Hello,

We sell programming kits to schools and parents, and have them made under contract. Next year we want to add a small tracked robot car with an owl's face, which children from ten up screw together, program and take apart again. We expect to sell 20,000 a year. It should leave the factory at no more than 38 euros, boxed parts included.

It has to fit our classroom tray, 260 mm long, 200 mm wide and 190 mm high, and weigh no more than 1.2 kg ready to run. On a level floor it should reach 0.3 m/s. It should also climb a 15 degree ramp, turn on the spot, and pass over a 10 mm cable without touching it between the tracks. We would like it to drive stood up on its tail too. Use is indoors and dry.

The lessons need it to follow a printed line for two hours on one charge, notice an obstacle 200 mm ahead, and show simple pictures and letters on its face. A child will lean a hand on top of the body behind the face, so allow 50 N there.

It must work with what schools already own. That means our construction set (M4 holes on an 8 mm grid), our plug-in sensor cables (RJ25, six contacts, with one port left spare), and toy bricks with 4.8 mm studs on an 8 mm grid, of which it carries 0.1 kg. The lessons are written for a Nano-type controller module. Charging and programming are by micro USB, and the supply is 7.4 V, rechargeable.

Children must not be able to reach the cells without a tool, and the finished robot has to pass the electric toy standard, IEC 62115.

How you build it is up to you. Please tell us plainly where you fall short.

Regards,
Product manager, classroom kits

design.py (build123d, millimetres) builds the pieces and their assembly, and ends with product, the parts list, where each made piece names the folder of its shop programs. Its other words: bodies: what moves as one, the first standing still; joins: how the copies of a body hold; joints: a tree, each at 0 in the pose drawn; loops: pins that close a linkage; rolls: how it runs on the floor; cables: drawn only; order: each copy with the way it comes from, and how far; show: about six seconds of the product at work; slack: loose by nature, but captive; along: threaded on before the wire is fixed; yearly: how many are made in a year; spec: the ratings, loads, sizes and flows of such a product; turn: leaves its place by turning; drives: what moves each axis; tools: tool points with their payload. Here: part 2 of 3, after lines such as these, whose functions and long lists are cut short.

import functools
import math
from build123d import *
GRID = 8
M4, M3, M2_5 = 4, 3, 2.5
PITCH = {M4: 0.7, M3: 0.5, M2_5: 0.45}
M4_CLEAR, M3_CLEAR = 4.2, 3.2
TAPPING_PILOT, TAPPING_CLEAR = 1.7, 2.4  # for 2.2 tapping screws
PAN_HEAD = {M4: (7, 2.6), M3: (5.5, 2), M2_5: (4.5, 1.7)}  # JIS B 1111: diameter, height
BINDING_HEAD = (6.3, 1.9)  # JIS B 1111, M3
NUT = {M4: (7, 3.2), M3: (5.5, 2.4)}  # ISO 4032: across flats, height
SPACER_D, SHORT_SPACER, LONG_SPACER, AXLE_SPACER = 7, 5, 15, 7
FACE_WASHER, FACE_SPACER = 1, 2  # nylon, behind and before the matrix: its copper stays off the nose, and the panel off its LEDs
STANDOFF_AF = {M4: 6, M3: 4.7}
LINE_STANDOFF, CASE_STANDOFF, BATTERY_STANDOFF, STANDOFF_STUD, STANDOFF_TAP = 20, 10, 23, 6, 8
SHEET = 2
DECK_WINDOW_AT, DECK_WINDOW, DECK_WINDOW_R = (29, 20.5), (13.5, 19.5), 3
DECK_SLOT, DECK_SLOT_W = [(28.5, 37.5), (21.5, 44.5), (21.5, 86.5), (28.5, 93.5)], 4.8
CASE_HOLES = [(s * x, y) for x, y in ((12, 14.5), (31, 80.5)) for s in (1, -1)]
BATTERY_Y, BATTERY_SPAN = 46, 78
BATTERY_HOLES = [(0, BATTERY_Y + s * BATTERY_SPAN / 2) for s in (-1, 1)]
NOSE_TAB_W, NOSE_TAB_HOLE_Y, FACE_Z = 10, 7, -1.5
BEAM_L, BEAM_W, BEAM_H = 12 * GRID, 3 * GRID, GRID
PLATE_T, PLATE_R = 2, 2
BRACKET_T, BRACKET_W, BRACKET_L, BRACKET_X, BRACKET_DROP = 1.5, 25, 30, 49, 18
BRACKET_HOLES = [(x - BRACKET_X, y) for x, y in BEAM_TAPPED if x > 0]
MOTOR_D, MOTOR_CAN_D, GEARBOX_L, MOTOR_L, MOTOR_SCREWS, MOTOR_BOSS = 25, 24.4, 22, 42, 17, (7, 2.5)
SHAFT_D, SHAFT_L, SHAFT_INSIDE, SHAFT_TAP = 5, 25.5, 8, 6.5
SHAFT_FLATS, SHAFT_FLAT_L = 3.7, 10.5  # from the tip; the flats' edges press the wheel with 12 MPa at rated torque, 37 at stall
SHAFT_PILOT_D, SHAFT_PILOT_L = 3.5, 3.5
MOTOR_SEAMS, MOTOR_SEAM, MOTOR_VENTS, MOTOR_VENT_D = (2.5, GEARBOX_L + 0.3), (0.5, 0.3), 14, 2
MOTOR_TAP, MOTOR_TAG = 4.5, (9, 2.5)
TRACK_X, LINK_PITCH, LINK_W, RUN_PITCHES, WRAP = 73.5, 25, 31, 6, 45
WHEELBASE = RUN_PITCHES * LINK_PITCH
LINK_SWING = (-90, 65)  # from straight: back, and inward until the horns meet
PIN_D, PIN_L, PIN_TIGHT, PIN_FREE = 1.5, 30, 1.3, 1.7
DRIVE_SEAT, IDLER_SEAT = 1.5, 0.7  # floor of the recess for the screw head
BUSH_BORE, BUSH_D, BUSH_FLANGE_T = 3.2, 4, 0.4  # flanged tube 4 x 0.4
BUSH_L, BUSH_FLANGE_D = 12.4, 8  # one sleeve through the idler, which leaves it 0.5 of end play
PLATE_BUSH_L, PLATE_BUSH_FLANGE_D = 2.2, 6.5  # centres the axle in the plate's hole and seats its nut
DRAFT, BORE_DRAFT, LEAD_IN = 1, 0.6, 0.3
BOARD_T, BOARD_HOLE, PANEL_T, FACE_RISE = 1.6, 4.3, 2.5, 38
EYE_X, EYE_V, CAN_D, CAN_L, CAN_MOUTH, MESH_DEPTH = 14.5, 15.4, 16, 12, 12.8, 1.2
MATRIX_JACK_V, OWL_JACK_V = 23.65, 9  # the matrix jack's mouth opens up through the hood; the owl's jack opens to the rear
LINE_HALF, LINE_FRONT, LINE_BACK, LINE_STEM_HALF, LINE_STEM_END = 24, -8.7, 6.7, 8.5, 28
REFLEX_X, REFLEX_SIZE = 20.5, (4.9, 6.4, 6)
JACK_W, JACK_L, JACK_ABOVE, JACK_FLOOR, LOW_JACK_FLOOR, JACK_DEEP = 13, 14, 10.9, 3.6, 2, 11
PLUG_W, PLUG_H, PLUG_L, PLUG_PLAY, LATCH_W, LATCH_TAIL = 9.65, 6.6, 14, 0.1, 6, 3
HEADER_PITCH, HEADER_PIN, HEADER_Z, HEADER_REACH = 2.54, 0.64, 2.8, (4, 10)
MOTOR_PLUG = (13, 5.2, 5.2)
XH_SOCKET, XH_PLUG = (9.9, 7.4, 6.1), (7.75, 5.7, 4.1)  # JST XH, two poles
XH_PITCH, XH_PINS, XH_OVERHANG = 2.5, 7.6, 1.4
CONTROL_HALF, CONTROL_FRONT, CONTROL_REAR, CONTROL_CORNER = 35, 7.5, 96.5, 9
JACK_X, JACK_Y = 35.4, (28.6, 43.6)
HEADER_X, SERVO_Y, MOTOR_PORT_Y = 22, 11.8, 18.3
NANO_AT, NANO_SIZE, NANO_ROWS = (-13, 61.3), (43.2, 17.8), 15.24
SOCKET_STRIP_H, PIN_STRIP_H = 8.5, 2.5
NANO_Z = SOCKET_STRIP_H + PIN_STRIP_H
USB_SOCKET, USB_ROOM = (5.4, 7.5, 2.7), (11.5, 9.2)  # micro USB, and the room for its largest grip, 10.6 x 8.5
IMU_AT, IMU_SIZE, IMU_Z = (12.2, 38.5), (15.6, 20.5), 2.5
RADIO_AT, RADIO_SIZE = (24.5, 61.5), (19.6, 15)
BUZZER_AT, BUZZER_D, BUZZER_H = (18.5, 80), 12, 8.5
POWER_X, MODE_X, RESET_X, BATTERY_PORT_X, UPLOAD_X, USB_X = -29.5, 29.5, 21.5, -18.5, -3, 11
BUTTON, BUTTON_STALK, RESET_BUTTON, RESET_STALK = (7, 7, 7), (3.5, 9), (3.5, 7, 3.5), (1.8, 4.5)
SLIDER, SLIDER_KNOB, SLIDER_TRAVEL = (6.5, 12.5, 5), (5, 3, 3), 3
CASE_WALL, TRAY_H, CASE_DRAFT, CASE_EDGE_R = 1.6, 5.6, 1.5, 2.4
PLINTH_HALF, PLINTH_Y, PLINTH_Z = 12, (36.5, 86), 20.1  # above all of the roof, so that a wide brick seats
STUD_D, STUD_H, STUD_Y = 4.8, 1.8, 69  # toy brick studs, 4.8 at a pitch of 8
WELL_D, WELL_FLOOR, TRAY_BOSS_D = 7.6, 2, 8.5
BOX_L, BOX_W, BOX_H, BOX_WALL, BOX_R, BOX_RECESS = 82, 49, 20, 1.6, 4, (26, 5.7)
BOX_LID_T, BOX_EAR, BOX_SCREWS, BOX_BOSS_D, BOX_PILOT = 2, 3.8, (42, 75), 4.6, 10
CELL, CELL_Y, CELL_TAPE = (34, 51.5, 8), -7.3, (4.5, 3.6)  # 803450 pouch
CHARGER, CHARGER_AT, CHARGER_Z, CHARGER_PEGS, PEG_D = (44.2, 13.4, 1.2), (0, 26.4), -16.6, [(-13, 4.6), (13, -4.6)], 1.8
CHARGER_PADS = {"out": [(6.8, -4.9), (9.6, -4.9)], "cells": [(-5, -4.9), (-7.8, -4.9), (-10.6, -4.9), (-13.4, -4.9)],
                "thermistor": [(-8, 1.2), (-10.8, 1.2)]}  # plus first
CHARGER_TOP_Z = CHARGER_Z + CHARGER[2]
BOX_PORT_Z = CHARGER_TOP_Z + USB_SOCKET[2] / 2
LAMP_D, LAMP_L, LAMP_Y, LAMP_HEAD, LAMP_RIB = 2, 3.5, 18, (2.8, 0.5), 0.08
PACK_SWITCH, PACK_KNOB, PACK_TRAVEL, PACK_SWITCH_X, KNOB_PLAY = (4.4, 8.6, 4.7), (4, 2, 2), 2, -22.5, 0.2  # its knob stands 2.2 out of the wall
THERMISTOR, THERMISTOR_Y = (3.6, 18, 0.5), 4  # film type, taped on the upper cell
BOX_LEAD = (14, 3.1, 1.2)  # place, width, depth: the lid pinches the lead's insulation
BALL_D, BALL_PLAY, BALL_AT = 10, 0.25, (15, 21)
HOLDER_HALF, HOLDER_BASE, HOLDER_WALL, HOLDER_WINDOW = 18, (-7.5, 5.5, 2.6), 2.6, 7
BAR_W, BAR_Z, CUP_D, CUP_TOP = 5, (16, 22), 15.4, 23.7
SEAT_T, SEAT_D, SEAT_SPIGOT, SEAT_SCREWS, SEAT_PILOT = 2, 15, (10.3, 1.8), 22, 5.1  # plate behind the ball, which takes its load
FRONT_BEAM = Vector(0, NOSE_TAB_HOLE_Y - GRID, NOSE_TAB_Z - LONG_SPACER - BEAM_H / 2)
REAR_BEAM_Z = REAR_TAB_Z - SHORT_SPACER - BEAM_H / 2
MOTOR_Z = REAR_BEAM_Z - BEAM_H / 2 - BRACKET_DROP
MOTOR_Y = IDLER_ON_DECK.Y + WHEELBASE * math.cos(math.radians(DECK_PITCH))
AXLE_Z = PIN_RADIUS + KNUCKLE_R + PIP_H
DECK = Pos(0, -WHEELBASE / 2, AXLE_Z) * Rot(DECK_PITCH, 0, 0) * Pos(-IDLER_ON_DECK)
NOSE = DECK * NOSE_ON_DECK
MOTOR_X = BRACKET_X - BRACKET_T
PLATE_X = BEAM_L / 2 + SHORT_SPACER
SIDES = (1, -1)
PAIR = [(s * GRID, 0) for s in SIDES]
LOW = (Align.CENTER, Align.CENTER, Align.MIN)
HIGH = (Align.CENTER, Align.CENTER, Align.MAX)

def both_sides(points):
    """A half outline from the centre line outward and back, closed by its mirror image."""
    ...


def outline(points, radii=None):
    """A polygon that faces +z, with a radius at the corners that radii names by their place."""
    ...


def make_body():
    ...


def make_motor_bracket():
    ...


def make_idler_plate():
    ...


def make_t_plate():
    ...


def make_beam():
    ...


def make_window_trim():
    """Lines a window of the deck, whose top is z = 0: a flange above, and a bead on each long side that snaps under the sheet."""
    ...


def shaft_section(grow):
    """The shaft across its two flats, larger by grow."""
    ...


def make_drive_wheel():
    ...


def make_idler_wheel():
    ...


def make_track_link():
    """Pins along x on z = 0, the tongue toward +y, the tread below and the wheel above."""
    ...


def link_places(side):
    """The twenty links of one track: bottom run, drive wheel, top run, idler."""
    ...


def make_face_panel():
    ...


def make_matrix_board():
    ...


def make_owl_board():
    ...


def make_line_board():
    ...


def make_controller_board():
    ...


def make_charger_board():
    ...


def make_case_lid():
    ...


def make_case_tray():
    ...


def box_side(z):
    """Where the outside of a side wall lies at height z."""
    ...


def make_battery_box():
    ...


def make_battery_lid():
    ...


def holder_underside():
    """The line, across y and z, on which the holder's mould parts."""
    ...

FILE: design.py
def make_ball_holder():
    low, high, thick = HOLDER_BASE
    (ball_y, ball_z), (bar_low, bar_top) = BALL_AT, BAR_Z
    lean, room = math.tan(math.radians(DRAFT)), BALL_D / 2 + BALL_PLAY
    with BuildPart() as holder:
        with BuildSketch(Plane.YZ):
            with BuildLine():
                a, b, spring = ball_y + BAR_W / 2, ball_y - BAR_W / 2, bar_top - BAR_W / 2
                Polyline((b, spring), (high - 1.5, spring - 1.5), (low + 0.2, thick), (low, 0), *holder_underside(), (a + 0.1, bar_low), (a, spring))
                ThreePointArc((a, spring), (ball_y, bar_top), (b, spring))
            make_face()
        extrude(amount=HOLDER_HALF, both=True)
        with BuildSketch(Plane.XZ):  # draft on the outer faces
            add(outline(both_sides([(HOLDER_HALF, 0), (HOLDER_HALF - bar_top * lean, bar_top + 1)])))
        extrude(amount=4 * ball_y, both=True, mode=Mode.INTERSECT)
        inner = HOLDER_HALF - HOLDER_WALL
        for z0, y0, y1 in ((thick, low - 1, b - 0.1), (-1, high, b - 0.1)):  # room between the two walls
            section = outline(both_sides([(inner - 0.4 + (z0 - thick) * lean, z0), (inner - 0.4 + (bar_top - thick) * lean, bar_top)]))
            extrude(Plane.XZ.offset(-y0) * section, y1 - y0, dir=(0, 1, 0), mode=Mode.SUBTRACT)
        with Locations((0, ball_y, bar_low)):
            Cone(CUP_D / 2, CUP_D / 2 - 0.6, CUP_TOP - bar_low, align=LOW)
            Cone(room + 0.1, room, ball_z - bar_low, align=LOW, mode=Mode.SUBTRACT)
            with GridLocations(SEAT_SCREWS, 0, 2, 1):
                Cone(TAPPING_PILOT / 2 + 0.05, TAPPING_PILOT / 2 - 0.05, SEAT_PILOT, align=LOW, mode=Mode.SUBTRACT)
        with Locations((0, ball_y, ball_z)):
            Sphere(room, arc_size1=0, align=None, mode=Mode.SUBTRACT)
        with Locations(*PAIR):
            Hole(M4_CLEAR / 2)
        Box(HOLDER_WINDOW, HOLDER_WINDOW, 2 * thick, mode=Mode.SUBTRACT)
    return holder.part


def make_ball_seat():
    """A plate below z = 0, and a spigot with the ball's socket above it."""
    spigot, high = SEAT_SPIGOT
    with BuildPart() as seat:
        with BuildSketch():
            SlotCenterToCenter(SEAT_SCREWS, BAR_W)
            Circle(SEAT_D / 2)
            with GridLocations(SEAT_SCREWS, 0, 2, 1):
                Circle(TAPPING_CLEAR / 2, mode=Mode.SUBTRACT)
        extrude(amount=-SEAT_T)
        Cone(spigot / 2, spigot / 2 - 0.1, high, align=LOW)
        with Locations((0, 0, BALL_AT[1] - BAR_Z[0])):
            Sphere(BALL_D / 2 + 0.02, mode=Mode.SUBTRACT)
    return seat.part


# ---------------------------------------------------------------- Bought parts
def make_screw(d, length, head_size=None):
    head, high = head_size or PAN_HEAD[d]
    with BuildPart() as screw:
        with BuildSketch(Plane.XZ):
            with BuildLine():
                tip = PITCH[d] / 2
                Polyline((0, high), (0, -length), (d / 2 - tip, -length), (d / 2, tip - length), (d / 2, 0), (head / 2, 0), (head / 2, 0.45 * high))
                ThreePointArc((head / 2, 0.45 * high), (0.42 * head, 0.78 * high), (0.28 * head, high))
                Line((0.28 * head, high), (0, high))
            make_face()
        revolve(axis=Axis.Z)
        for plane in (Plane.XZ, Plane.YZ):  # cross recess
            with BuildSketch(plane):
                add(outline(both_sides([(0.08 * head, 0.15 * high), (0.3 * head, high)])))
            extrude(amount=0.06 * head, both=True, mode=Mode.SUBTRACT)
    return screw.part


def make_tapping_screw(length):
    with BuildPart() as screw:
        Cylinder(2.1, 1.8, align=LOW)
        fillet(screw.edges().sort_by(Axis.Z)[-1], 0.8)
        Cylinder(1.1, length - 1.7, align=HIGH)
        with Locations((0, 0, 1.7 - length)):
            Cone(0.2, 1.1, 1.7, align=HIGH)
    return screw.part


def make_nut(d):
    flats, high = NUT[d]
    with BuildPart() as nut:
        with BuildSketch():
            RegularPolygon(flats / 2, 6, major_radius=False)
            Circle(d / 2, mode=Mode.SUBTRACT)
        extrude(amount=high)
    return nut.part


def make_spacer(bore, length):
    with BuildPart() as spacer:
        Cylinder(SPACER_D / 2, length, align=LOW)
        Hole(bore / 2)
    return spacer.part


def make_standoff(d, length, stud):
    with BuildPart() as standoff:
        with BuildSketch():
            RegularPolygon(STANDOFF_AF[d] / 2, 6, major_radius=False)
        extrude(amount=length)
        if stud:
            Cylinder(d / 2, STANDOFF_STUD, align=HIGH)
        with Locations((0, 0, length)):
            Cylinder(d / 2, STANDOFF_TAP if stud else length, align=HIGH, mode=Mode.SUBTRACT)
    return standoff.part


def make_bush(length, flange_d):
    with BuildPart() as bush:
        Cylinder(BUSH_D / 2, length, align=LOW)
        Cylinder(flange_d / 2, BUSH_FLANGE_T, align=LOW)
        Hole(BUSH_BORE / 2)
    return bush.part


def make_track_pin():
    with BuildPart() as pin:
        Cylinder(PIN_D / 2, PIN_L, align=LOW)
        chamfer(pin.edges().filter_by(GeomType.CIRCLE), LEAD_IN)
    return pin.part


def make_ball():
    with BuildPart() as ball:
        Sphere(BALL_D / 2)
    return ball.part


def make_gearmotor():
    with BuildPart() as motor:
        Cylinder(MOTOR_D / 2, GEARBOX_L, align=HIGH)
        chamfer(motor.edges().filter_by(GeomType.CIRCLE), 0.4)
        Cylinder(MOTOR_CAN_D / 2, MOTOR_L, align=HIGH)
        fillet(motor.faces().sort_by(Axis.Z)[0].edges(), 0.8)
        Cylinder(MOTOR_BOSS[0] / 2, MOTOR_BOSS[1], align=LOW)
        for z, d in zip(MOTOR_SEAMS, (MOTOR_D, MOTOR_CAN_D)):  # where the face plate and the can meet the gearbox
            with BuildSketch(Plane.XZ), Locations((d / 2, -z)):
                Rectangle(2 * MOTOR_SEAM[1], MOTOR_SEAM[0])
            revolve(axis=Axis.Z, mode=Mode.SUBTRACT)
        with Locations((0, 0, -MOTOR_L)):
            Cylinder(3.2, 1.5, align=HIGH)  # rear bush
            with GridLocations(0, 2 * MOTOR_TAG[0], 1, 2):
                Box(2, 0.5, MOTOR_TAG[1], align=HIGH)  # solder tags
            with GridLocations(MOTOR_VENTS, 0, 2, 1):
                Cylinder(MOTOR_VENT_D / 2, 1.5, align=LOW, mode=Mode.SUBTRACT)
        with Locations((0, 0, -SHAFT_INSIDE)):
            Cylinder(SHAFT_D / 2 + 0.02, SHAFT_INSIDE + MOTOR_BOSS[1], align=LOW, mode=Mode.SUBTRACT)
        with GridLocations(0, MOTOR_SCREWS, 1, 2):
            Cylinder(M3 / 2, MOTOR_TAP, align=HIGH, mode=Mode.SUBTRACT)
    return motor.part


def make_motor_shaft():
    with BuildPart() as shaft:
        with Locations((0, 0, SHAFT_L - SHAFT_FLAT_L)):
            Cylinder(SHAFT_D / 2, SHAFT_L - SHAFT_FLAT_L + SHAFT_INSIDE - 0.05, align=HIGH)
        extrude(Plane.XY.offset(SHAFT_L - SHAFT_FLAT_L) * shaft_section(0), SHAFT_FLAT_L - SHAFT_PILOT_L)
        with Locations((0, 0, SHAFT_L)):
            Cylinder(SHAFT_PILOT_D / 2, SHAFT_PILOT_L, align=HIGH)
        chamfer(shaft.edges().sort_by(Axis.Z)[-1], LEAD_IN)
        with Locations((0, 0, SHAFT_L)):
            Cylinder(M2_5 / 2, SHAFT_TAP, align=HIGH, mode=Mode.SUBTRACT)
    return shaft.part


def make_transducer():
    with BuildPart() as can:
        Cylinder(CAN_D / 2, CAN_L, align=LOW)
        fillet(can.edges().sort_by(Axis.Z)[-1], 0.7)
        with Locations((0, 0, CAN_L)):
            Cylinder(CAN_MOUTH / 2, CAN_L / 2, align=HIGH, mode=Mode.SUBTRACT)
        with Locations((0, 0, CAN_L / 2)):
            Cone(1, 3.4, CAN_L / 2 - MESH_DEPTH - 0.8, align=LOW)  # resonator
    return can.part


def make_transducer_mesh():
    with BuildPart() as mesh:
        with Locations((0, 0, CAN_L / 2)):
            Cylinder(CAN_MOUTH / 2, CAN_L / 2 - MESH_DEPTH, align=LOW)
            Cylinder(CAN_MOUTH / 2 - 0.3, CAN_L / 2 - MESH_DEPTH - 0.3, align=LOW, mode=Mode.SUBTRACT)
        with BuildSketch(Plane.XY.offset(CAN_L)):
            with GridLocations(1.2, 1.2, 11, 11):
                Rectangle(0.7, 0.7)
            Circle(CAN_MOUTH / 2 - 0.6, mode=Mode.INTERSECT)
        extrude(amount=-MESH_DEPTH - 0.5, mode=Mode.SUBTRACT)
    return mesh.part


def make_reflex_sensor():
    with BuildPart() as sensor:
        Box(*REFLEX_SIZE, align=LOW)
        with Locations((0, 0, REFLEX_SIZE[2])), GridLocations(0, REFLEX_SIZE[1] / 2, 1, 2):
            Cylinder(1.3, 1.5, align=HIGH, mode=Mode.SUBTRACT)
            with Locations((0, 0, -1.5)):
                Sphere(1.2)
    return sensor.part


def block(x0, x1, wide, z0, z1):
    with BuildPart() as box:
        with Locations((x0, 0, z0)):
            Box(x1 - x0, wide, z1 - z0, align=(Align.MIN, Align.CENTER, Align.MIN))
    return box.part


def make_jack(floor):
    """Stands on z = 0 with its mouth at x = 0, facing +x."""
    roof = floor + PLUG_H + PLUG_PLAY
    with BuildPart() as jack:
        add(block(-JACK_L, 0, JACK_W, 0, floor + JACK_ABOVE))
        add(block(-JACK_DEEP, 0, PLUG_W + 2 * PLUG_PLAY, floor, roof), mode=Mode.SUBTRACT)
        add(block(-JACK_DEEP, -1.5, LATCH_W + 0.2, roof, roof + 2.4), mode=Mode.SUBTRACT)
        add(block(-1.5, 0, LATCH_W + 0.2, roof, roof + 1.3), mode=Mode.SUBTRACT)
        add(block(-1.5, 0, LATCH_TAIL + 0.4, roof, roof + 3), mode=Mode.SUBTRACT)
    return jack.part


def make_rj25_plug():
    tail = PLUG_L - JACK_DEEP
    with BuildPart() as plug:
        add(block(-JACK_DEEP, tail, PLUG_W, 0, PLUG_H))
        add(block(tail - 6, tail, 6.4, PLUG_H / 2 - 1.4, PLUG_H / 2 + 1.4), mode=Mode.SUBTRACT)
        for wide, arm in ((LATCH_W, [(1 - JACK_DEEP, 0), (2.5 - JACK_DEEP, 0), (-1.55, 1.3), (-1.55, 1.9), (1 - JACK_DEEP, 0.5)]),
                          (LATCH_TAIL, [(-1.55, 1.3), (tail, 2), (tail, 2.6), (-1.55, 1.9)])):
            extrude(Plane.XZ * Pos(0, PLUG_H) * outline(arm), wide / 2, both=True)
    return plug.part


def make_header(pins):
    """Right-angle pin header: its legs stand on x = 0, its pins point to +x."""
    with BuildPart() as header:
        add(block(-HEADER_PIN, HEADER_REACH[0], pins * HEADER_PITCH, 0, 2 * HEADER_Z))
        with Locations((0, 0, HEADER_Z)), GridLocations(0, HEADER_PITCH, 1, pins):
            Box(HEADER_REACH[1], HEADER_PIN, HEADER_PIN, align=(Align.MIN, Align.CENTER, Align.CENTER))
    return header.part


def make_motor_plug():
    long, wide, high = MOTOR_PLUG
    start = HEADER_REACH[0]
    with BuildPart() as plug:
        add(block(start, start + long, wide, HEADER_Z - high / 2, HEADER_Z + high / 2))
        with Locations((start, 0, HEADER_Z)), GridLocations(0, HEADER_PITCH, 1, 2):
            Box(7, HEADER_PIN - 0.02, HEADER_PIN - 0.02, align=(Align.MIN, Align.CENTER, Align.CENTER), mode=Mode.SUBTRACT)
            with Locations((long, 0)):
                Box(4, 1.9, 3, mode=Mode.SUBTRACT)
    return plug.part


def make_battery_socket():
    long, wide, high = XH_SOCKET
    with BuildPart() as socket:
        add(block(-long, 0, wide, 0, high))
        add(block(2 - XH_PLUG[0], 0, XH_PLUG[1], (high - XH_PLUG[2]) / 2, (high + XH_PLUG[2]) / 2), mode=Mode.SUBTRACT)
    return socket.part


def make_battery_plug():
    long, wide, high = XH_PLUG
    low = (XH_SOCKET[2] - high) / 2
    with BuildPart() as plug:
        add(block(2 - long, 2, wide + 0.02, low - 0.01, low + high + 0.01))
        add(block(1.2, 2, XH_SOCKET[1], low, low + high))
    return plug.part


def make_button(size, stalk):
    long, wide, high = size
    with BuildPart() as button:
        add(block(-long, 0, wide, 0, high))
        with BuildSketch(Plane.YZ), Locations((0, high / 2)):
            Circle(stalk[0] / 2)
        extrude(amount=stalk[1], taper=DRAFT)
    return button.part


def make_slide_switch(size, knob, travel):
    long, wide, high = size
    with BuildPart() as switch:
        add(block(-long, 0, wide, 0, high))
        with Locations((0, travel / 2)):
            add(block(0, *knob[:2], (high - knob[2]) / 2, (high + knob[2]) / 2))
    return switch.part


def make_nano_module():
    long, wide = NANO_SIZE
    with BuildPart() as nano:
        with GridLocations(0, NANO_ROWS, 1, 2):
            Box(15 * HEADER_PITCH, HEADER_PITCH, SOCKET_STRIP_H, align=LOW)
            with Locations((0, 0, SOCKET_STRIP_H)):
                Box(15 * HEADER_PITCH - 0.2, HEADER_PITCH - 0.2, PIN_STRIP_H, align=LOW)
        with Locations((0, 0, NANO_Z)):
            Box(long, wide, BOARD_T, align=LOW)
        with Locations((0, 0, NANO_Z + BOARD_T)):
            with Locations((-3, 0)):
                Box(7, 7, 1.2, rotation=(0, 0, 45), align=LOW)  # processor
            with Locations(((USB_SOCKET[0] - long) / 2, 0)):
                Box(*USB_SOCKET, align=LOW)
                with Locations((-0.5, 0, USB_SOCKET[2] / 2)):
                    Box(USB_SOCKET[0] - 1, 6.9, 1.9, mode=Mode.SUBTRACT)  # its mouth
            with Locations((7, 0)):
                Box(3, 4, 2, align=LOW)  # reset button
            with GridLocations(HEADER_PITCH, NANO_ROWS, 15, 2):
                Cone(0.8, 0.3, 1.2, align=LOW)
    return nano.part


def make_imu_module():
    wide, long = IMU_SIZE
    with BuildPart() as imu:
        with Locations((wide / 2 - HEADER_PITCH / 2, 0)):
            Box(HEADER_PITCH, 8 * HEADER_PITCH, IMU_Z, align=LOW)
        with Locations((0, 0, IMU_Z)):
            Box(wide, long, BOARD_T, align=LOW)
            Box(4, 4, BOARD_T + 0.9, align=LOW)
        with Locations((2.5 - wide / 2, 0)), GridLocations(0, long - 5, 1, 2):
            Hole(1.5)
    return imu.part


def make_radio_module():
    with BuildPart() as radio:
        Box(*RADIO_SIZE, 0.8, align=LOW)
        with Locations((-3, -2)):
            Box(5, 5, 1.7, align=LOW)
        with Locations((-3, 3.5)):
            Box(3.2, 2.5, 1.6, align=LOW)
    return radio.part


def make_buzzer():
    with BuildPart() as buzzer:
        Cylinder(BUZZER_D / 2, BUZZER_H, align=LOW)
        fillet(buzzer.edges().sort_by(Axis.Z)[-1], 0.5)
        with Locations((0, 0, BUZZER_H)):
            Hole(1, 2)
    return buzzer.part


def make_cell():
    wide, long, thick = CELL
    tape_l, tape_t = CELL_TAPE
    with BuildPart() as cell:
        with Locations((0, -tape_l / 2, 0)):
            Box(wide, long - tape_l, thick, align=LOW)
        fillet(cell.edges().filter_by(Axis.Y), 0.3 * thick)
        with Locations((0, (long - tape_l) / 2, thick / 2)):
            Box(wide - 1.5, tape_l, tape_t)  # protection board under its tape
    return cell.part


def make_thermistor():
    with BuildPart() as film:
        Box(*THERMISTOR, align=LOW)
    return film.part


def make_light_pipe():
    with BuildPart() as pipe:
        Cylinder(LAMP_D / 2 - 0.02, LAMP_L, align=HIGH)
        chamfer(pipe.edges().sort_by(Axis.Z)[0], LEAD_IN)
        with PolarLocations(LAMP_D / 2 - 0.1, 4):  # crush ribs
            Cylinder(0.1 + LAMP_RIB, BOX_WALL, align=HIGH)
        Cylinder(LAMP_HEAD[0] / 2, LAMP_HEAD[1], align=LOW)
    return pipe.part


# ---------------------------------------------------------------- Where the groups sit
def facing(x, y, z, way):
    """A place whose z axis points along way."""
    turns = {(0, 0, 1): (0, 0, 0), (0, 0, -1): (180, 0, 0), (1, 0, 0): (0, 90, 0), (-1, 0, 0): (0, -90, 0), (0, -1, 0): (90, 0, 0), (0, 1, 0): (90, 180, 0)}
    return Location((x, y, z), turns[way])


UP, DOWN, FORE, AFT = (0, 0, 1), (0, 0, -1), (0, -1, 0), (0, 1, 0)
BEAM_F = NOSE * Pos(FRONT_BEAM)
BEAM_R = DECK * Pos(0, MOTOR_Y, REAR_BEAM_Z)
BRACKETS = [BEAM_R * Rot(0, 0, turn) * Pos(BRACKET_X, 0, -BEAM_H / 2) for turn in (0, 180)]
MOTORS = [DECK * facing(s * MOTOR_X, MOTOR_Y, MOTOR_Z, (s, 0, 0)) for s in SIDES]
DRIVES = [facing(s * TRACK_X, WHEELBASE / 2, AXLE_Z, (s, 0, 0)) for s in SIDES]
IDLERS = [facing(s * TRACK_X, -WHEELBASE / 2, AXLE_Z, (s, 0, 0)) for s in SIDES]
BUSH_Z, NUT_Z = PLATE_X + PLATE_T + AXLE_SPACER - TRACK_X, PLATE_X - BUSH_FLANGE_T - TRACK_X
LINKS = [place for s in SIDES for place in link_places(s)]
LINE = BEAM_F * Pos(0, -GRID, -BEAM_H / 2 - LINE_STANDOFF - BOARD_T)
FACE = NOSE * facing(0, -FACE_WASHER, FACE_Z, FORE)
PANEL_AT = FACE * Pos(0, 0, BOARD_T + FACE_SPACER)
OWL = PANEL_AT * Pos(0, FACE_RISE, -BOARD_T)
EYES = [OWL * Pos(s * EYE_X, EYE_V, BOARD_T) for s in SIDES]
CASE = DECK * Pos(0, 0, CASE_STANDOFF + TRAY_H)
BATTERY = DECK * Pos(0, BATTERY_Y, -SHEET - BATTERY_STANDOFF - BOX_LID_T)
TAIL = BEAM_R * facing(0, BEAM_W / 2 + SHORT_SPACER, 0, AFT)
HOLDER = TAIL * Pos(0, 3 * GRID, PLATE_T)
BALL = HOLDER * Pos(0, *BALL_AT)
SEAT = HOLDER * Pos(0, BALL_AT[0], BAR_Z[0])
JACKS = [*(CASE * Pos(s * JACK_X, y) * Rot(0, 0, 90 - 90 * s) for s in SIDES for y in JACK_Y), LINE * Pos(0, LINE_STEM_END, BOARD_T) * Rot(0, 0, 90)]
OWL_JACK = OWL * Plane((0, OWL_JACK_V, -JACK_L), (0, 0, -1), (0, 1, 0)).location
MATRIX_JACK = FACE * Pos(0, MATRIX_JACK_V) * Rot(0, 180, 90)
PLUGS = [*(JACKS[k] * Pos(0, 0, JACK_FLOOR) for k in (0, 1, 2, 4)), *(jack * Pos(0, 0, LOW_JACK_FLOOR) for jack in (OWL_JACK, MATRIX_JACK))]
MOTOR_PORTS, SERVO_PORTS = ([CASE * Pos(s * HEADER_X, y) * Rot(0, 0, 90 - 90 * s) for s in SIDES] for y in (MOTOR_PORT_Y, SERVO_Y))
POWER, MODE, RESET, UPLOAD = (CASE * Pos(x, CONTROL_REAR) * Rot(0, 0, 90) for x in (POWER_X, MODE_X, RESET_X, UPLOAD_X))
BATTERY_PORT = CASE * Pos(BATTERY_PORT_X, CONTROL_REAR + XH_OVERHANG) * Rot(0, 0, 90)
CELLS = [BATTERY * Pos(0, CELL_Y, BOX_WALL - BOX_H + k * CELL[2]) for k in range(2)]
CELL_SENSOR = CELLS[1] * Pos(sum(x for x, _ in CHARGER_PADS["thermistor"]) / 2, THERMISTOR_Y - CELL_Y, CELL[2])

if __name__ == "__main__":
    beam, plate, bracket, link, pin = make_beam(), make_idler_plate(), make_motor_bracket(), make_track_link(), make_track_pin()
    drive_wheel, idler_wheel, motor, shaft = make_drive_wheel(), make_idler_wheel(), make_gearmotor(), make_motor_shaft()
    bush, plate_bush = make_bush(BUSH_L, BUSH_FLANGE_D), make_bush(PLATE_BUSH_L, PLATE_BUSH_FLANGE_D)
    m4x12, m4x16, m4x18, m4x30 = (make_screw(M4, length) for length in (12, 16, 18, 30))
    m3x5, m3x8, m3x28, m2_5x6 = make_screw(M3, 5), make_screw(M3, 8), make_screw(M3, 28, BINDING_HEAD), make_screw(M2_5, 6)
    box_screw, seat_screw = make_tapping_screw(9.5), make_tapping_screw(6.5)
    m4_nut, m3_nut = make_nut(M4), make_nut(M3)
    short, long, face_spacer, face_washer = (make_spacer(M4_CLEAR, length) for length in (SHORT_SPACER, LONG_SPACER, FACE_SPACER, FACE_WASHER))
    axle_spacer = make_spacer(M3_CLEAR, AXLE_SPACER)
    line_post, case_post = make_standoff(M4, LINE_STANDOFF, False), make_standoff(M4, CASE_STANDOFF, True)
    battery_post = make_standoff(M3, BATTERY_STANDOFF, True)
    window_trim = make_window_trim()
    can, mesh, reflex, cell = make_transducer(), make_transducer_mesh(), make_reflex_sensor(), make_cell()
    jack, low_jack, plug = make_jack(JACK_FLOOR), make_jack(LOW_JACK_FLOOR), make_rj25_plug()
    motor_port, servo_port, motor_plug, button = make_header(2), make_header(3), make_motor_plug(), make_button(BUTTON, BUTTON_STALK)
    pair = [x for x, _ in PAIR]
    assembly = Compound(children=[
        DECK * make_body(),  # Body-1
        *[DECK * Pos(s * DECK_WINDOW_AT[0], DECK_WINDOW_AT[1]) * window_trim for s in SIDES],  # Window trim
        BEAM_F * beam,  # Beam-1
        BEAM_R * beam,  # Beam-2
        *[BEAM_F * Pos(x, GRID, BEAM_H / 2) * long for x in pair],  # Long spacer
        *[BEAM_F * facing(x, GRID, -BEAM_H / 2, DOWN) * m4x30 for x in pair],  # Front beam screw
        *[BEAM_R * Pos(x, -GRID, BEAM_H / 2) * short for x in pair],  # Short spacer
        *[BEAM_R * facing(x, -GRID, -BEAM_H / 2, DOWN) * m4x18 for x in pair],  # Rear beam screw
        *[place * bracket for place in BRACKETS],  # Motor bracket
        *[place * facing(x, y, -BRACKET_T, DOWN) * m4x12 for place in BRACKETS for x, y in BRACKET_HOLES],  # Screw M4x12
        *[place * motor for place in MOTORS],  # Gearmotor
        *[place * Pos(0, 0, MOTOR_X - TRACK_X) * shaft for place in DRIVES],  # Gearmotor shaft
        *[place * Pos(0, s * MOTOR_SCREWS / 2, BRACKET_T) * m3x5 for place in MOTORS for s in SIDES],  # Motor screw
        *[place * drive_wheel for place in DRIVES],  # Drive wheel
        *[place * Pos(0, 0, DRIVE_SEAT) * m2_5x6 for place in DRIVES],  # Wheel screw
        *[BEAM_F * facing(s * PLATE_X, -GRID / 2, -GRID, (s, 0, 0)) * Rot(0, 0, 90) * plate for s in SIDES],  # Idler plate
        *[BEAM_F * facing(s * BEAM_L / 2, y, 0, (s, 0, 0)) * short for s in SIDES for y in pair],  # Short spacer
        *[BEAM_F * facing(s * (PLATE_X + PLATE_T), y, 0, (s, 0, 0)) * m4x16 for s in SIDES for y in pair],  # Screw M4x16
        *[place * idler_wheel for place in IDLERS],  # Idler wheel
        *[place * Pos(0, 0, BUSH_Z) * bush for place in IDLERS],  # Bush
        *[place * Pos(0, 0, BUSH_Z - AXLE_SPACER) * axle_spacer for place in IDLERS],  # Axle spacer
        *[place * Pos(0, 0, NUT_Z) * plate_bush for place in IDLERS],  # Plate bush

        *[place * Pos(0, 0, BUSH_Z + BUSH_L) * m3x28 for place in IDLERS],  # Axle screw
        *[place * facing(0, 0, NUT_Z, DOWN) * m3_nut for place in IDLERS],  # Axle nut
        *[place * link for place in LINKS],  # Track link
        *[place * facing(-PIN_L / 2, -LINK_PITCH / 2, 0, (1, 0, 0)) * pin for place in LINKS],  # Track pin
        LINE * make_line_board(),  # Line board-1
        *[LINE * facing(k * REFLEX_X, 0, 0, DOWN) * reflex for k in (1, 0, -1)],  # Reflex sensor
        *[LINE * Pos(x, 0, BOARD_T) * line_post for x in pair],  # Line standoff
        *[BEAM_F * Pos(x, -GRID, BEAM_H / 2) * m4x12 for x in pair],  # Screw M4x12
        *[LINE * facing(x, 0, 0, DOWN) * m4x12 for x in pair],  # Screw M4x12
        FACE * make_matrix_board(),  # Matrix board-1
        *[FACE * Pos(x, 0, -FACE_WASHER) * face_washer for x in pair],  # Face washer
        *[FACE * Pos(x, 0, BOARD_T) * face_spacer for x in pair],  # Face spacer
        PANEL_AT * make_face_panel(),  # Face panel-1
        *[PANEL_AT * Pos(x, v, PANEL_T) * Rot(0, 0, 45) * m4x12 for v in (0, FACE_RISE) for x in pair],  # Screw M4x12
        OWL * make_owl_board(),  # Owl board-1
        *[OWL * facing(x, 0, 0, DOWN) * m4_nut for x in pair],  # Nut M4
        *[place * can for place in EYES],  # Transducer
        *[place * mesh for place in EYES],  # Transducer mesh
        *[DECK * Pos(x, y) * case_post for x, y in CASE_HOLES],  # Case standoff
        CASE * make_case_tray(),  # Case tray-1
        CASE * Pos(0, 0, -BOARD_T) * make_controller_board(),  # Controller board-1
        CASE * make_case_lid(),  # Case lid-1
        *[CASE * Pos(x, y, WELL_FLOOR) * m4x12 for x, y in CASE_HOLES],  # Screw M4x12
        CASE * Pos(NANO_AT) * make_nano_module(),  # Nano module-1
        CASE * Pos(IMU_AT) * make_imu_module(),  # Inertial module-1
        CASE * Pos(RADIO_AT) * make_radio_module(),  # Radio module-1
        CASE * Pos(BUZZER_AT) * make_buzzer(),  # Buzzer-1
        POWER * button,  # Power switch-1
        MODE * button,  # Mode button-1
        RESET * make_button(RESET_BUTTON, RESET_STALK),  # Reset button-1
        UPLOAD * make_slide_switch(SLIDER, SLIDER_KNOB, SLIDER_TRAVEL),  # Upload switch-1
        BATTERY_PORT * make_battery_socket(),  # Battery socket-1
        BATTERY_PORT * make_battery_plug(),  # Battery plug-1
        *[place * motor_port for place in MOTOR_PORTS],  # Motor port
        *[place * motor_plug for place in MOTOR_PORTS],  # Motor plug
        *[place * servo_port for place in SERVO_PORTS],  # Servo port
        *[place * jack for place in JACKS],  # Jack
        MATRIX_JACK * low_jack,  # Low jack-1
        OWL_JACK * low_jack,  # Upright jack-1
        *[place * plug for place in PLUGS],  # RJ25 plug
        *[DECK * facing(x, y, -SHEET, DOWN) * battery_post for x, y in BATTERY_HOLES],  # Battery standoff
        BATTERY * make_battery_box(),  # Battery box-1
        BATTERY * make_battery_lid(),  # Battery lid-1
        *[place * cell for place in CELLS],  # Cell
        BATTERY * Pos(*CHARGER_AT, CHARGER_Z) * make_charger_board(),  # Charger board-1
        BATTERY * Pos(PACK_SWITCH_X, CHARGER_AT[1], CHARGER_TOP_Z) * Rot(0, 0, 180) * make_slide_switch(PACK_SWITCH, PACK_KNOB, PACK_TRAVEL),  # Battery switch-1
        BATTERY * facing(box_side(BOX_PORT_Z + LAMP_HEAD[0] / 2), LAMP_Y, BOX_PORT_Z, (1, 0, 0)) * make_light_pipe(),  # Light pipe-1
        CELL_SENSOR * make_thermistor(),  # Thermistor-1
        *[BATTERY * Pos(i * BOX_SCREWS[0] / 2, j * BOX_SCREWS[1] / 2, BOX_LID_T) * box_screw for i in SIDES for j in SIDES],  # Box screw
        *[BATTERY * facing(0, s * BATTERY_SPAN / 2, 0, DOWN) * m3x8 for s in SIDES],  # Battery screw
        TAIL * make_t_plate(),  # T plate-1
        *[TAIL * Pos(2 * x, 0, -SHORT_SPACER) * short for x in pair],  # Short spacer
        *[TAIL * Pos(2 * x, 0, PLATE_T) * m4x16 for x in pair],  # Screw M4x16
        HOLDER * make_ball_holder(),  # Ball holder-1
        *[HOLDER * facing(x, 0, -PLATE_T, DOWN) * m4x16 for x in pair],  # Screw M4x16
        *[HOLDER * Pos(x, 0, HOLDER_BASE[2]) * m4_nut for x in pair],  # Nut M4
        BALL * make_ball(),  # Ball-1
        SEAT * make_ball_seat(),  # Ball seat-1
        *[SEAT * facing(s * SEAT_SCREWS / 2, 0, -SEAT_T, DOWN) * seat_screw for s in SIDES],  # Seat screw
    ])


def at(place, x=0, y=0, z=0):
    return [round(v, 3) for v in (place * Pos(x, y, z)).position]


def way(place, x=0, y=0, z=0):
    return [round(v, 5) for v in (place * Pos(x, y, z)).position - place.position]


def copies(name, *numbers):
    return [f"{name}-{k}" for k in numbers]


def thread(male, d, start, end, pitch=None):
    return {"male": male, "d": d, "pitch": pitch or PITCH[d], "from": list(start), "to": list(end)}


def made(folder, material, finish, **more):
    return {"folder": folder, "material": material, "finish": finish, **more}


def bought(name, material, finish, grams, **more):
    return {"bought": name, "material": material, "finish": finish, "grams": grams, **more}


def pan_screw(d, length, locked=False, kind="pan head screw"):
    grams = round((0.65 * d * d * length + 0.6 * PAN_HEAD[d][0] ** 2 * PAN_HEAD[d][1]) * 0.00785, 2)
    name = f"{kind} JIS B1111 M{d}x{length}, cross recess{', with locking patch' if locked else ''}"
    return bought(name, "steel", "nickel", grams, threads=[thread(True, d, (0, 0, 0), (0, 0, -length))])


def nylon_spacer(d, length):
    return bought(f"round spacer M{d} x {length}, outside {SPACER_D}, nylon", "PA6", "white plastic", round(0.03 * length, 2))


def male_standoff(d, length, grams):
    return bought(f"male-female hexagon standoff M{d} x {length} + {STANDOFF_STUD}, {STANDOFF_AF[d]} across flats, brass", "brass", "brass", grams,
                  threads=[thread(True, d, (0, 0, 0), (0, 0, -STANDOFF_STUD)), thread(False, d, (0, 0, length), (0, 0, length - STANDOFF_TAP))])


def put(names, place, x, y, z, travel):
    return {"put": [names] if isinstance(names, str) else names, "from": way(place, x, y, z), "travel": travel}


def lead(d, finish, *stations):
    """A cable through stations of (place, point, direction)."""
    return {"d": d, "finish": finish, "through": [["frame", at(place, *point), way(place, *heading)] for place, point, heading in stations]}


def pair_lead(d, finishes, *stations):
    """Two cores side by side; each station also gives the way across them."""
    return [lead(d, finish, *((place, Vector(point) + Vector(across).normalized() * (s * (d + 0.1) / 2), heading) for place, point, heading, across in stations))
            for s, finish in zip(SIDES, finishes)]


X, Y, Z = (1, 0, 0), (0, 1, 0), (0, 0, 1)
FLAT_CABLE = 2.4
WIRE, CELL_WIRE, SENSOR_WIRE = 1.4, 1.2, 0.7  # 24, 24 and 30 AWG
PLUG_TAIL = (PLUG_L - JACK_DEEP, 0, PLUG_H / 2)


def sensor_cable(first, last, *between):
    """A flat RJ25 cable from one plug to another."""
    return lead(FLAT_CABLE, "black pvc", (first, PLUG_TAIL, X), *between, (last, PLUG_TAIL, (-1, 0, 0)))


def motor_lead(s, port):
    """Both motors have the same lead: white on pole 1 of its plug, black on pole 2."""
    tag_x = s * (MOTOR_X - MOTOR_L - MOTOR_TAG[1] / 2)
    common = [(DECK, (s * 16, 80, -51), (s, -0.5, 0), Z), (DECK, (s * 31, 62, -43), (0, -1, 1), X), (DECK, (s * 32, 36, -18), (0, -1, 0.5), X),
              (DECK, (s * 30, 13.5, -1), (s * 0.4, 0, 1), (0, s, 0)), (DECK, (s * 40, 14.5, 7), (s, 0.1, 0.4), (0, s, 0)), (DECK, (s * 45, 17, 13), Z, (0, s, 0)),
              (port, (HEADER_REACH[0] + MOTOR_PLUG[0], 0, HEADER_Z), (-1, 0, 0), Y)]
    cores = pair_lead(WIRE, ("black pvc", "white pvc"), *common)
    for core, k in zip(cores, SIDES):
        core["through"].insert(0, ["frame", at(DECK, tag_x, MOTOR_Y - k * MOTOR_TAG[0], MOTOR_Z), way(DECK, 0, -0.3, 1) if k > 0 else way(DECK, 0, 0, -1)])
        if k < 0:
            core["through"].insert(1, ["frame", at(DECK, s * 2, MOTOR_Y - MOTOR_TAG[0], MOTOR_Z - 7), way(DECK, 0, -1, 0.6)])
    return cores


def battery_lead():
    """Black runs from the charger board's minus to pole 1 of the controller's socket, red from its plus to pole 2.
    A heat-shrink tube over both, 80 long, guards them in the deck's slot; only the cores are drawn."""
    y, _, deep = BOX_LEAD
    slot_x = DECK_SLOT[1][0]
    cores = pair_lead(WIRE, ("black pvc", "red pvc"),
                      (BATTERY, (BOX_W / 2 - BOX_WALL - 3, y, -deep / 2 - 0.3), X, Y), (BATTERY, (BOX_W / 2 + 1.5, y, -deep / 2), X, Y),
                      (BATTERY, (BOX_W / 2 + 6, y + 2, 5), UP, Y), (DECK, (slot_x + 3, 76, -10), (-0.4, 1, 1), Y), (DECK, (slot_x, 83, -1), (0, 0.3, 1), Y),
                      (DECK, (15, 90, 5), (-1, 0.8, 0.1), (0.8, 1, 0)), (DECK, (-8, 103, 6), (-1, 0.6, 0.2), (0.6, 1, 0)), (DECK, (BATTERY_PORT_X, 110, 13), UP, X),
                      (BATTERY_PORT, (2, 0, XH_SOCKET[2] / 2), (-1, 0, 0), (0, -1, 0)))
    for core, pad, s in zip(cores, reversed(CHARGER_PADS["out"]), SIDES):
        core["through"][:0] = lead(WIRE, "", (CHARGER_TOP, (*pad, 0), UP), (BATTERY, (CHARGER_AT[0] + pad[0] + 2, y + 4.5 + s * 0.8, -2.2), (1, -1, 0.3)))["through"]
    return cores


def cell_leads():
    """Plus and minus of each cell, from its protection board to the charger board."""
    pads = CHARGER_PADS["cells"]
    return [lead(CELL_WIRE, finish, (CELLS[k // 2], (pad[0] + CHARGER_AT[0], CELL[1] / 2, CELL[2] / 2 + 1.2), Y), (CHARGER_TOP, (*pad, 0), DOWN))
            for k, (pad, finish) in enumerate(zip(pads, ("red pvc", "black pvc") * 2))]


def thermistor_leads():
    return [lead(SENSOR_WIRE, "black pvc", (CELL_SENSOR, (s, THERMISTOR[1] / 2, SENSOR_WIRE / 2 + 0.05), Y),
                 (CHARGER_TOP, (pad[0], pad[1] - 5, 12.5), (0, 1, -0.5)), (CHARGER_TOP, (*pad, 0), DOWN))
            for s, pad in zip(SIDES, CHARGER_PADS["thermistor"])]


def track_links(k):
    return copies("Track link", *range((k - 1) * LINK_COUNT + 1, k * LINK_COUNT + 1))


def track_hinges(side, k):
    """The pins between the links of one track; the last pin closes the loop."""
    places = LINKS[(k - 1) * LINK_COUNT:k * LINK_COUNT]
    names = ["frame", *(f"{side} link {n}" for n in range(2, LINK_COUNT + 1))]
    for before, place, on, moves in zip(places, places[1:], names, names[1:]):
        bent = round(Vector(way(before, *Y)).get_angle(Vector(way(place, *Y))))
        yield {"name": moves, "type": "hinge", "on": on, "moves": moves, "at": at(place, y=-LINK_PITCH / 2), "axis": X,
               "range": [end - bent for end in LINK_SWING], "limp": True}


def side_steps(k, s):
    """Idler plate, wheels and track of one side. The track is pinned aside, link by link round its wheels, lying on a fixture that backs the
    links and stops the pins; its first pin closes it. It then slides onto the shaft and into the plate while the nose is sprung back."""
    out, inward = (WORLD, s, 0, 0), (WORLD, -s, 0, 0)
    first = (k - 1) * LINK_COUNT + 1

    def pinned(start, end):
        return [step for n in range(first + start, first + end) for step in (put(f"Track link-{n}", LINKS[n - 1], *DOWN, 20), put(f"Track pin-{n}", *out, 40))]

    return [put(copies("Short spacer", 2 * k + 1, 2 * k + 2), *out, 20), put(f"Idler plate-{k}", *out, 20), put(copies("Screw M4x16", 2 * k - 1, 2 * k), *out, 25),
            put(f"Plate bush-{k}", *inward, 10),
            {"group": f"track {k}", "steps": [
                {"put": [f"Idler wheel-{k}"]}, put(f"Bush-{k}", *inward, 20), put(f"Axle screw-{k}", *out, 35), put(f"Axle spacer-{k}", *inward, 25),
                put(f"Track link-{first}", WORLD, *DOWN, 20), *pinned(1, RUN_PITCHES + 1), put(f"Drive wheel-{k}", WORLD, *UP, 20),
                *pinned(RUN_PITCHES + 1, LINK_COUNT), put(f"Track pin-{first}", *out, 40)]},
            put(f"@track {k}", *out, 40), put(f"Axle nut-{k}", *inward, 10), put(f"Wheel screw-{k}", *out, 20)]


MOTOR_SWING = 30  # degrees by which the second motor is tilted as it goes in
GREEN = "#109674 anodised"
IDLE_RPM, RATED, STALL = 110, 0.15, 0.45
GEARMOTOR = f"DC motor with spur gearbox, 25 mm, 78:1, 7.4 V, {IDLE_RPM} rpm idle, {RATED} N m rated, {STALL} N m and 1.1 A at stall"
TRANSDUCER = "ultrasonic transducer 40 kHz, 16 x 12"
LINK_COUNT = len(LINKS) // 2
TRACKS = (("left", 1), ("right", 2))
CHARGER_TOP = BATTERY * Pos(*CHARGER_AT, CHARGER_TOP_Z)
CONTROLLER_PARTS = ["Nano module-1", "Inertial module-1", "Radio module-1", "Buzzer-1", "Power switch-1", "Mode button-1", "Reset button-1", "Upload switch-1",
                    "Battery socket-1", *copies("Motor port", 1, 2), *copies("Servo port", 1, 2), *copies("Jack", 1, 2, 3, 4)]
WORLD = Location()

product = {
    "name": "Tracked owl-face robot",
    "yearly": 20000,
    "pieces": {
        "Body": made("body", "aluminium 5052-H32", GREEN),
        "Beam": made("beam", "aluminium 6063-T6", GREEN),
        "Idler plate": made("idler_plate", "aluminium 6061-T6", GREEN),
        "T plate": made("t_plate", "aluminium 6061-T6", GREEN),
        "Motor bracket": made("motor_bracket", "steel DC01", "black paint"),
        "Drive wheel": made("drive_wheel", "acetal (POM)", "white plastic"),
        "Idler wheel": made("idler_wheel", "acetal (POM)", "white plastic"),
        "Track link": made("track_link", "TPU", "#262628 plastic"),
        "Face panel": made("face_panel", "acrylic", "#5c1606 clear"),
        "Case lid": made("case_lid", "PC", "clear"),
        "Case tray": made("case_tray", "PC", "clear"),
        "Battery box": made("battery_box", "ABS V0", "black plastic"),
        "Battery lid": made("battery_lid", "ABS V0", "black plastic"),
        "Ball holder": made("ball_holder", "acetal (POM)", "black plastic"),
        "Ball seat": made("ball_seat", "acetal (POM)", "black plastic"),
        "Window trim": made("window_trim", "acetal (POM)", "black plastic"),
        # The boards' finish is their solder mask
        "Controller board": made("controller_board", "FR4", "black plastic"),
        "Matrix board": made("matrix_board", "FR4", "black plastic"),
        "Owl board": made("owl_board", "FR4", "black plastic"),
        "Line board": made("line_board", "FR4", "black plastic"),
        "Charger board": made("charger_board", "FR4", "green plastic"),
        "Gearmotor": bought(GEARMOTOR, "steel", "zinc steel", 80,
                            threads=[thread(False, M3, (0, s * MOTOR_SCREWS / 2, 0), (0, s * MOTOR_SCREWS / 2, -MOTOR_TAP)) for s in SIDES]),
        "Gearmotor shaft": bought(GEARMOTOR, "steel", "steel", 4, threads=[thread(False, M2_5, (0, 0, SHAFT_L), (0, 0, SHAFT_L - SHAFT_TAP))]),
        "Track pin": bought(f"axle pin {PIN_D} x {PIN_L}, one end knurled, stainless", "stainless steel 304", "steel", 0.41),
        "Bush": bought("flanged spacer sleeve 4 x 0.4 x 12, flange 8, nickel-plated brass", "brass", "nickel", 0.6),
        "Plate bush": bought("flanged tube DIN 7340 A 4 x 0.4 x 1.8, nickel-plated brass", "brass", "nickel", 0.15),
        "Ball": {"bought": f"BALL {BALL_D}", "finish": "chrome"},
        "Screw M4x12": pan_screw(M4, 12), "Screw M4x16": pan_screw(M4, 16), "Motor screw": pan_screw(M3, 5), "Battery screw": pan_screw(M3, 8),
        "Rear beam screw": pan_screw(M4, 18, locked=True), "Front beam screw": pan_screw(M4, 30, locked=True),
        "Axle screw": pan_screw(M3, 28, locked=True, kind="class 8.8 binding head screw"), "Wheel screw": pan_screw(M2_5, 6, locked=True),  # locking patches
        "Box screw": {"bought": "TAPPING 2.2x9.5"}, "Seat screw": {"bought": "TAPPING 2.2x6.5"},
        "Nut M4": {"bought": "ISO4032 M4", "finish": "nickel"}, "Axle nut": {"bought": "ISO4032 M3", "finish": "nickel"},
        "Long spacer": nylon_spacer(M4, LONG_SPACER), "Short spacer": nylon_spacer(M4, SHORT_SPACER),
        "Face washer": nylon_spacer(M4, FACE_WASHER), "Face spacer": nylon_spacer(M4, FACE_SPACER), "Axle spacer": nylon_spacer(M3, AXLE_SPACER),
        "Line standoff": bought(f"hexagon standoff M4 x {LINE_STANDOFF}, female-female, 6 across flats, brass", "brass", "brass", 3.3,
                                threads=[thread(False, M4, (0, 0, 0), (0, 0, LINE_STANDOFF))]),
        "Case standoff": male_standoff(M4, CASE_STANDOFF, 2.4), "Battery standoff": male_standoff(M3, BATTERY_STANDOFF, 3.5),
        "Transducer": bought(TRANSDUCER, "aluminium", "aluminium", 2), "Transducer mesh": bought(TRANSDUCER, "steel", "dark grey paint", 0.1),
        "Reflex sensor": bought("infrared reflex sensor ITR20001, 5 V", "PC", "black plastic", 0.3),
        "Nano module": bought("Nano module ATmega328P, 5 V 16 MHz, on socket strips", "FR4", "#202024 plastic", 7),
        "Inertial module": bought("inertial module GY-521 (MPU-6050), 5 V", "FR4", "#1c4f86 plastic", 2),
        "Radio module": bought("Bluetooth LE serial module, 3.3 V", "FR4", "#23404c plastic", 1),
        "Buzzer": bought("piezo buzzer 12 mm, 5 V", "PBT", "black plastic", 1.5),
        "Power switch": bought("right-angle latching push switch 7 x 7, 30 V 0.1 A", "PA6", "black plastic", 0.8),
        "Mode button": bought("right-angle tact switch 7 x 7, 12 V 50 mA", "PA6", "black plastic", 0.6),
        "Reset button": bought("right-angle tact switch 7 x 3.5, 12 V 50 mA", "PA6", "black plastic", 0.2),
        "Battery switch": bought("right-angle slide switch SK12D07, knob 4 long, 50 V 0.3 A", "steel", "black plastic", 0.4),
        "Upload switch": bought("right-angle slide switch SPDT, 30 V 0.3 A", "steel", "dark grey plastic", 0.8),
        "Battery socket": bought("JST XH socket, 2 poles, side entry, 3 A", "PA6", "white plastic", 0.3),
        "Battery plug": bought("JST XH plug, 2 poles, 3 A", "PA6", "white plastic", 0.2),
        "Motor port": bought("right-angle locking header 2.54, 2 poles, 3 A", "PA6", "white plastic", 0.3),
        "Servo port": bought("right-angle locking header 2.54, 3 poles, 3 A", "PA6", "white plastic", 0.4),
        "Motor plug": bought("crimp plug 2.54, 2 poles, keyed, 3 A", "PA6", "white plastic", 0.4),
        "Jack": bought("RJ25 jack 6P6C, side entry, through-hole", "PBT", "#2c2c2e plastic", 2.2),
        "Low jack": bought("RJ25 jack 6P6C, side entry, low, surface-mount", "PBT", "black plastic", 1.8),
        "Upright jack": bought("RJ25 jack 6P6C, top entry, surface-mount", "PBT", "black plastic", 1.8),
        "RJ25 plug": bought("RJ25 plug 6P6C, crimped on flat cable", "PC", "clear", 1),
        "Cell": bought("lithium polymer pouch cell 803450, 3.7 V, 1500 mAh, with protection board", "foil pouch, lithium polymer", "silver foil", 28),
        "Thermistor": bought("film thermistor MF55, 100k NTC, with leads", "polyimide", "#b06a14 plastic", 0.1),
        "Light pipe": bought(f"press-in light pipe {LAMP_D} x {LAMP_L}, with head and crush ribs", "PC", "clear", 0.02),
    },
    "bodies": {
        "frame": ["Body-1"],
        "left drive": ["Gearmotor shaft-1", "Drive wheel-1", "Wheel screw-1"], "right drive": ["Gearmotor shaft-2", "Drive wheel-2", "Wheel screw-2"],
        "left idler": ["Idler wheel-1"], "right idler": ["Idler wheel-2"],
        "tail ball": ["Ball-1"],
        **{f"{side} link {n}": [link, link.replace("link", "pin")] for side, k in TRACKS for n, link in enumerate(track_links(k)[1:], 2)},
    },
    "joins": [
        *([f"Track pin-{k}", f"Track link-{k}", "press"] for k in range(1, len(LINKS) + 1)),
        *([f"Window trim-{k}", "Body-1", "snap"] for k in (1, 2)),
        *([part, "Controller board-1", "solder"] for part in CONTROLLER_PARTS),
        *([part, "Line board-1", "solder"] for part in ["Jack-5", *copies("Reflex sensor", 1, 2, 3)]),
        *([part, "Owl board-1", "solder"] for part in ["Upright jack-1", *copies("Transducer", 1, 2)]),
        ["Low jack-1", "Matrix board-1", "solder"], ["Battery switch-1", "Charger board-1", "solder"], ["Light pipe-1", "Battery box-1", "press"],
        *([f"RJ25 plug-{k}", jack, "snap"] for k, jack in enumerate([*copies("Jack", 1, 2, 3, 5), "Upright jack-1", "Low jack-1"], 1)),
        # These plugs hold by their contacts' springs and a friction ramp, and pull out by hand
        *([f"Motor plug-{k}", f"Motor port-{k}", "press"] for k in (1, 2)), ["Battery plug-1", "Battery socket-1", "press"],
        ["Cell-1", "Battery box-1", "glue"], ["Cell-2", "Cell-1", "glue"], ["Thermistor-1", "Cell-2", "glue"],  # double-sided tape
    ],
    "joints": [
        *({"name": f"{side} {kind}", "type": "hinge", "on": "frame", "moves": f"{side} {kind}", "at": at(place), "axis": X}
          for kind, places in (("drive", DRIVES), ("idler", IDLERS)) for side, place in zip(("left", "right"), places)),
        {"name": "tail ball", "type": "ball", "on": "frame", "moves": "tail ball", "at": at(BALL), "axis": way(BALL, z=1), "slack": True},
        *(hinge for side, k in TRACKS for hinge in track_hinges(side, k)),
    ],
    "loops": [{"between": [f"{side} link {LINK_COUNT}", "frame"], "at": at(LINKS[(k - 1) * LINK_COUNT], y=-LINK_PITCH / 2), "axis": X} for side, k in TRACKS],
    "drives": [{"joint": f"{side} drive", "by": [f"Gearmotor-{k}", f"Gearmotor shaft-{k}"], "rated": RATED, "peak": STALL, "speed": 6 * IDLE_RPM, "brake": False}
               for side, k in TRACKS],
    "tools": [{"on": "Case lid-1", "at": at(CASE, 0, STUD_Y, PLINTH_Z), "payload_kg": 0.1}],
    # Rails: VBAT 7.4 V, 2.5 A peak, from two protected cells through the charger board's MOSFET, the red and black lead,
    #   the controller's MOSFET and a 3 A fuse; each switch works a MOSFET's gate. The charger watches a thermistor on the upper cell, by two thin leads.
    #   5 V, 1 A, from the controller's regulator, which is fed through a diode; 3.3 V, 30 mA, from the Nano module, for the radio.
    # Left and right motor: TB6612 bridges B and A (1.2 A, 3.2 A peak) on VBAT, ports M1 and M2, black and white leads. No brakes or encoders.
    #   Each has a resettable fuse that holds 0.5 A, the rated current, and trips on a stall.
    # Line sensor: jack 1, I2C, A0 and A1. Ultrasonic board: jack 2, I2C. Matrix: jack 3, D3 and D4. Jack 4 and both servo ports are spare.
    # Stop: the power switch turns the controller's MOSFET off, ahead of the bridges. USB then feeds only the 5 V rail: the diode keeps it
    #   off VBAT, and the bridges' standby input, which hangs on VBAT, is low.
    "cables": [
        sensor_cable(PLUGS[0], PLUGS[3], (DECK, (46, 26, 15), DOWN), (DECK, (38, 22, 6.5), (-1, -0.3, -0.3)), (DECK, (28, 19.5, -2), (-0.5, -0.3, -1)),
                     (DECK, (16, 4, -14), (-0.8, -1, -0.5)), (NOSE, (4, 23, -33), (-0.3, 0, -1)), (NOSE, (0, 27, -47), (0, 0.8, -1)), (NOSE, (0, 32.5, -56.5), DOWN)),
        sensor_cable(PLUGS[1], PLUGS[4], (DECK, (46.5, 40, 15), (0, -0.5, -1)), (DECK, (38, 31, 6), (-1, -0.7, -0.4)), (DECK, (28, 25, -2), (-0.6, -0.5, -1)),
                     (DECK, (26, 6, -12), (-0.1, -1, -0.6)), (NOSE, (21, 19, -29), (-0.3, -0.3, -1)), (NOSE, (1, 18, -45), (-1, 0, 0)), (NOSE, (-14, 18, -30), UP),
                     (NOSE, (-4, 18, -19), (1, 0, 0.4)), (NOSE, (6, 17, -6), (0, -0.1, 1)), (NOSE, (4, 14, 19), UP), (NOSE, (2, 22, 42), UP)),
        sensor_cable(PLUGS[2], PLUGS[5], (DECK, (-46, 26, 15), DOWN), (DECK, (-38, 23, 6.5), (1, -0.3, -0.3)), (DECK, (-28, 21, -2), (0.5, -0.3, -1)),
                     (DECK, (-17, 5, -12), (0.6, -1, -0.2)), (NOSE, (-7, 19, -6), (0.3, -0.7, 1)), (NOSE, (-4, 14, 19), UP), (NOSE, (-3.5, 17.5, 30), UP),
                     (NOSE, (-1.5, 11, 37), FORE)),
        *(core for s, port in zip(SIDES, MOTOR_PORTS) for core in motor_lead(s, port)),
        *battery_lead(), *cell_leads(), *thermistor_leads(),
    ],
